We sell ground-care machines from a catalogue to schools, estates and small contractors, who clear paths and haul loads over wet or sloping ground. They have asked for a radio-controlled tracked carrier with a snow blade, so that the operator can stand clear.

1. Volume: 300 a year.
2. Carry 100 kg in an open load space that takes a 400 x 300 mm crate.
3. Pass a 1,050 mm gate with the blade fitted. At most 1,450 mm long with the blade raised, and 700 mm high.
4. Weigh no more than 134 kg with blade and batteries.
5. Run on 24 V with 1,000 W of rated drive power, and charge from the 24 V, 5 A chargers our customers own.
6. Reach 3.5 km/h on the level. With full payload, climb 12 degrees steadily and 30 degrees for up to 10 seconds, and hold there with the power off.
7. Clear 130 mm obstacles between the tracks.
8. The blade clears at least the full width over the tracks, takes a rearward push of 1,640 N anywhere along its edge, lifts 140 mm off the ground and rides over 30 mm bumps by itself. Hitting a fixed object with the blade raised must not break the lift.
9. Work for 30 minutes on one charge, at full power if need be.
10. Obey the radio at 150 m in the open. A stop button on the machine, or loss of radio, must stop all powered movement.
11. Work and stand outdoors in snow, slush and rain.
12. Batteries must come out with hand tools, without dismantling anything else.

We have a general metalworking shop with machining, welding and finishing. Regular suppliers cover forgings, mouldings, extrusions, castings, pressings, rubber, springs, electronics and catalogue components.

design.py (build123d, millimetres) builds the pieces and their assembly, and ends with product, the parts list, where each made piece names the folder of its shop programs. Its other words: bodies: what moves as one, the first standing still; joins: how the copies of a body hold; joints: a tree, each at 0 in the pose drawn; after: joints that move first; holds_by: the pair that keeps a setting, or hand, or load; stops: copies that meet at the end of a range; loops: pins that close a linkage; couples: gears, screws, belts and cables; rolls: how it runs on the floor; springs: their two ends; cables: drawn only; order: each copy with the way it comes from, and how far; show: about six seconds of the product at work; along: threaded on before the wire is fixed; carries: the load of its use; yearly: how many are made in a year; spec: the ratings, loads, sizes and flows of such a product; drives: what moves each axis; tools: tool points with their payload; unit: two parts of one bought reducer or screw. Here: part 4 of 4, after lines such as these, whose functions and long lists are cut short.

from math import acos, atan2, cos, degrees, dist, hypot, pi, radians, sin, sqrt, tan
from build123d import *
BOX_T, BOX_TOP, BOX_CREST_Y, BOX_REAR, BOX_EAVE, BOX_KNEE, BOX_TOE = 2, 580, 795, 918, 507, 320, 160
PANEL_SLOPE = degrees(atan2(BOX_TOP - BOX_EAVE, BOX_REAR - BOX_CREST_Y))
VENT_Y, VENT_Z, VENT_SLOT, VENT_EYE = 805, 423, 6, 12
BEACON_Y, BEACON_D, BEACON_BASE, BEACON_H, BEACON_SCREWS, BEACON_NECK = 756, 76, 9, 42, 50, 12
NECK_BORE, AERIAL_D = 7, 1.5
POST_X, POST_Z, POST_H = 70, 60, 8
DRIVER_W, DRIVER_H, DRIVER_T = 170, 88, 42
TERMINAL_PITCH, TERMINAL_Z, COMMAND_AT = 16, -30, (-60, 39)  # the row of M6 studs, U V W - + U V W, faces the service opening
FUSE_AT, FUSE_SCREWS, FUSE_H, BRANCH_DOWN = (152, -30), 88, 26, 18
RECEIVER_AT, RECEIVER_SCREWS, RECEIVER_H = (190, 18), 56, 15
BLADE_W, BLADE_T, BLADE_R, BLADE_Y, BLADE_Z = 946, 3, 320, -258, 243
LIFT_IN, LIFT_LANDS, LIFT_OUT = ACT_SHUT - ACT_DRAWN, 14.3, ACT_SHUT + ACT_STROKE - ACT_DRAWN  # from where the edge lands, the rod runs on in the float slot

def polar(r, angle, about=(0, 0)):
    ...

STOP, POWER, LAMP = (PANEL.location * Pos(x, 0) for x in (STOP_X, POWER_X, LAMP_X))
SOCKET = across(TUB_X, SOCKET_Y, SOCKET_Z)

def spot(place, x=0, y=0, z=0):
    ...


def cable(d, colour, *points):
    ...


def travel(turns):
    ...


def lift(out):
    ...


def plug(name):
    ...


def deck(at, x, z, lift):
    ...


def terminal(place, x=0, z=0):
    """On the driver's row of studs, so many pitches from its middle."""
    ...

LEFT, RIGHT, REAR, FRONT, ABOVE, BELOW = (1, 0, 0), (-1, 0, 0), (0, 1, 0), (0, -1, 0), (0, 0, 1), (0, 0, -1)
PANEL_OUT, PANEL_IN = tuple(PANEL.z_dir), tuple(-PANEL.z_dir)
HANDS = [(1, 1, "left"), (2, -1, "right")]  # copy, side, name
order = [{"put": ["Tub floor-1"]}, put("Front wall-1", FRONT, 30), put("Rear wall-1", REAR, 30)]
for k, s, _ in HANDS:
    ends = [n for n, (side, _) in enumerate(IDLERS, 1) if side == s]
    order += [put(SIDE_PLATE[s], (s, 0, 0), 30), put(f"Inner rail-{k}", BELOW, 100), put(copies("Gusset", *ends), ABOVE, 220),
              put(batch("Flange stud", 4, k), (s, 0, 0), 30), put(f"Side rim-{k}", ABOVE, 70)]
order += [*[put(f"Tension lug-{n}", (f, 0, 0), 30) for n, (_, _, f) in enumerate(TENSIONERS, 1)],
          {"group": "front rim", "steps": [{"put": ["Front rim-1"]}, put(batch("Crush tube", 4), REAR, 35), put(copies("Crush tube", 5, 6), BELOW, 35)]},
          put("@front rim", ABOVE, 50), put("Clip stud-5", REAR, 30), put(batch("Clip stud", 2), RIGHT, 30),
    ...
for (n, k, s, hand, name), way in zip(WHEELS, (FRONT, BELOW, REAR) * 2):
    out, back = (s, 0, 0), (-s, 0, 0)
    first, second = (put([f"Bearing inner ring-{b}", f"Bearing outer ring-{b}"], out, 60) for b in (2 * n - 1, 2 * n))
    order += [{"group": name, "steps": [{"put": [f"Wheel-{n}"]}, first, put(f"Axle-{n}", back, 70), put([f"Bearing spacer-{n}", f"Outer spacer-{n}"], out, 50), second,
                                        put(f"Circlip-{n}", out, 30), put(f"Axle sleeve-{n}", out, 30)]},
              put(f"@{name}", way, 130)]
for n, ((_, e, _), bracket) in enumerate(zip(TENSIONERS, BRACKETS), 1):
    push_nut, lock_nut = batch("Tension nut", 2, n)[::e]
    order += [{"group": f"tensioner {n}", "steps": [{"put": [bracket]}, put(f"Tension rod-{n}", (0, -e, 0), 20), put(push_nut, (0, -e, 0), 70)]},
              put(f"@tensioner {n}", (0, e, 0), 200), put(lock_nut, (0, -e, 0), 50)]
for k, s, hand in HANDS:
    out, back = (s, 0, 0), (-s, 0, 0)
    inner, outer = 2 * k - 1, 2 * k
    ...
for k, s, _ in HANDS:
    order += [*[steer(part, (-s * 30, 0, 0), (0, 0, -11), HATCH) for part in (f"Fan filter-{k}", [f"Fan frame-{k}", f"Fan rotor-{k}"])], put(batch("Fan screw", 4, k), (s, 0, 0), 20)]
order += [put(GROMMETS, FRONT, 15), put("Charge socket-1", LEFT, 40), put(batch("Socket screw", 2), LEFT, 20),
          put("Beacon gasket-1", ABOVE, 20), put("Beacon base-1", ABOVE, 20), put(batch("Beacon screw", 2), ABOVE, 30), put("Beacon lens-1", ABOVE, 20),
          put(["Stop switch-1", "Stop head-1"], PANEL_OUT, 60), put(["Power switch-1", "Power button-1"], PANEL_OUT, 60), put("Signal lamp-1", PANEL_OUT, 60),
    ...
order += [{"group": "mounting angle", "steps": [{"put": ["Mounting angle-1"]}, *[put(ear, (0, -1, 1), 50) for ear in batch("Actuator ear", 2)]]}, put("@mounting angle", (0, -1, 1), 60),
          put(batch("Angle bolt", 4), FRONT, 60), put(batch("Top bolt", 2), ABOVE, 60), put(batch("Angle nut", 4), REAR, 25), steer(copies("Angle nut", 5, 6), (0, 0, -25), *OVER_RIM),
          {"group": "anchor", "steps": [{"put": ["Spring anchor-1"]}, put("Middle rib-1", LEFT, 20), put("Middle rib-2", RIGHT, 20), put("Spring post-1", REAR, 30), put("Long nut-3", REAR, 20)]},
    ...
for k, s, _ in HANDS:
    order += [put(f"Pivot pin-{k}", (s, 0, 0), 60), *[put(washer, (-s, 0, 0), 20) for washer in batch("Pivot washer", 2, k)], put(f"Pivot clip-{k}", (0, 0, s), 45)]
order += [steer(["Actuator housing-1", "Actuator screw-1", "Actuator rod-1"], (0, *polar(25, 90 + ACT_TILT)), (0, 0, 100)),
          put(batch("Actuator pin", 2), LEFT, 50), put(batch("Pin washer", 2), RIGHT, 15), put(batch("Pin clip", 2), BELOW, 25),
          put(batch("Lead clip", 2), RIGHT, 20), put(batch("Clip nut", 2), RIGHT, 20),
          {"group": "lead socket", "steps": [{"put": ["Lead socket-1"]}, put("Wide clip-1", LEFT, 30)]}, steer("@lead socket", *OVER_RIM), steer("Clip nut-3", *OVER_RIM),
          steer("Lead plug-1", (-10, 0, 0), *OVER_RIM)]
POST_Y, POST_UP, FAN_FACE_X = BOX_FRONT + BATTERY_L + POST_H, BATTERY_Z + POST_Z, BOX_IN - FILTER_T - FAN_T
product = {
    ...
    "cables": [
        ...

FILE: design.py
        cable(3, "red", plug("precharge"), ((-70, 796, 456), LEFT), ((-14, 788, 463), LEFT), (terminal(0.5, -3, 3), FRONT)),
        cable(4, "black", plug("driver"), ((-92, 786, 523), LEFT), (deck(COMMAND_AT, 0, 0, DRIVER_T + POST_H), FRONT)),
        cable(3, "black", plug("receiver"), ((-80, 782, 532), LEFT), ((160, 782, 532), LEFT), (deck(RECEIVER_AT, 0, 12, RECEIVER_H), FRONT)),
        cable(4, "black", plug("beacon"), ((-116, 752, 542), (1, -0.1, 0.2)), ((-28, 748, 544), LEFT), ((-1, BEACON_Y, BOX_TOP - 6), ABOVE)),
        *[cable(4, "black", plug(name), (spot(place, -lean, -24, -depth - 32), (0.3 * (lean > 0), *polar(1, -PANEL_SLOPE))), (spot(place, z=-depth), PANEL_OUT))
          for name, place, depth, lean in (("stop", STOP, 47, 25), ("power", POWER, 47, 12), ("lamp", LAMP, 42, 0))],
        cable(3, "black", plug("right fan"), ((-235, 758, 490), (-1, 0, -1)), ((-FAN_FACE_X, VENT_Y - 50, VENT_Z + 40), RIGHT)),
        cable(3, "black", plug("left fan"), ((-108, 764, 480), (0.3, 0, 1)), ((-60, 734, 543), LEFT), ((190, 740, 540), LEFT), ((232, 752, 495), (0.3, 0, -1)), ((FAN_FACE_X, VENT_Y - 50, VENT_Z + 40), LEFT)),
        cable(3, "red", (spot(SOCKET, 4, 0, -20), RIGHT), ((228, 800, 470), (-0.6, 0, -1)), ((170, 785, 434), (-1, -0.4, 0)), (deck(FUSE_AT, -23, -BRANCH_DOWN, FUSE_H), FRONT)),
        cable(3, "black", (spot(SOCKET, -4, 0, -20), RIGHT), ((60, 797, 522), RIGHT), ((0, 812, 480), (-0.4, 0, -1)), (terminal(-0.5, 0, 4), FRONT)),
        cable(AERIAL_D, "grey", (deck(RECEIVER_AT, -13, 18, 8), RIGHT), ((140, 755, 548), (-1, 0.1, 0.1)), ((26, 750, 548), RIGHT),
              *[((2.3, BEACON_Y, BOX_TOP + z), ABOVE) for z in (-8, BEACON_H - 5)]),  # the aerial stands in the beacon's lens, above the steel roof
    ],
    "order": order,
    "show": [{"light": True, "seconds": 0.3}, {"move": lift(LIFT_LANDS), "seconds": 0.8}, {"move": lift(LIFT_OUT), "seconds": 0.5},
             {"move": travel(1), "seconds": 2, "steady": True}, {"move": lift(LIFT_LANDS), "seconds": 0.5}, {"move": lift(LIFT_IN), "seconds": 1.2},
             {"move": travel(0), "seconds": 1.5, "steady": True}, {"move": lift(0), "seconds": 0.8}],
    "spec": {"grams": 134000, "size": [BLADE_W, None, BOX_TOP + BEACON_H], "volts": 24, "watts": 1000,
             "loads": [{"on": "Blade-1", "newtons": 1640, "way": REAR}, {"joint": "lift", "newtons": 1500}, *[{"joint": f"{hand} sprocket", "newton_metres": 86} for _, _, hand in HANDS]]},
}
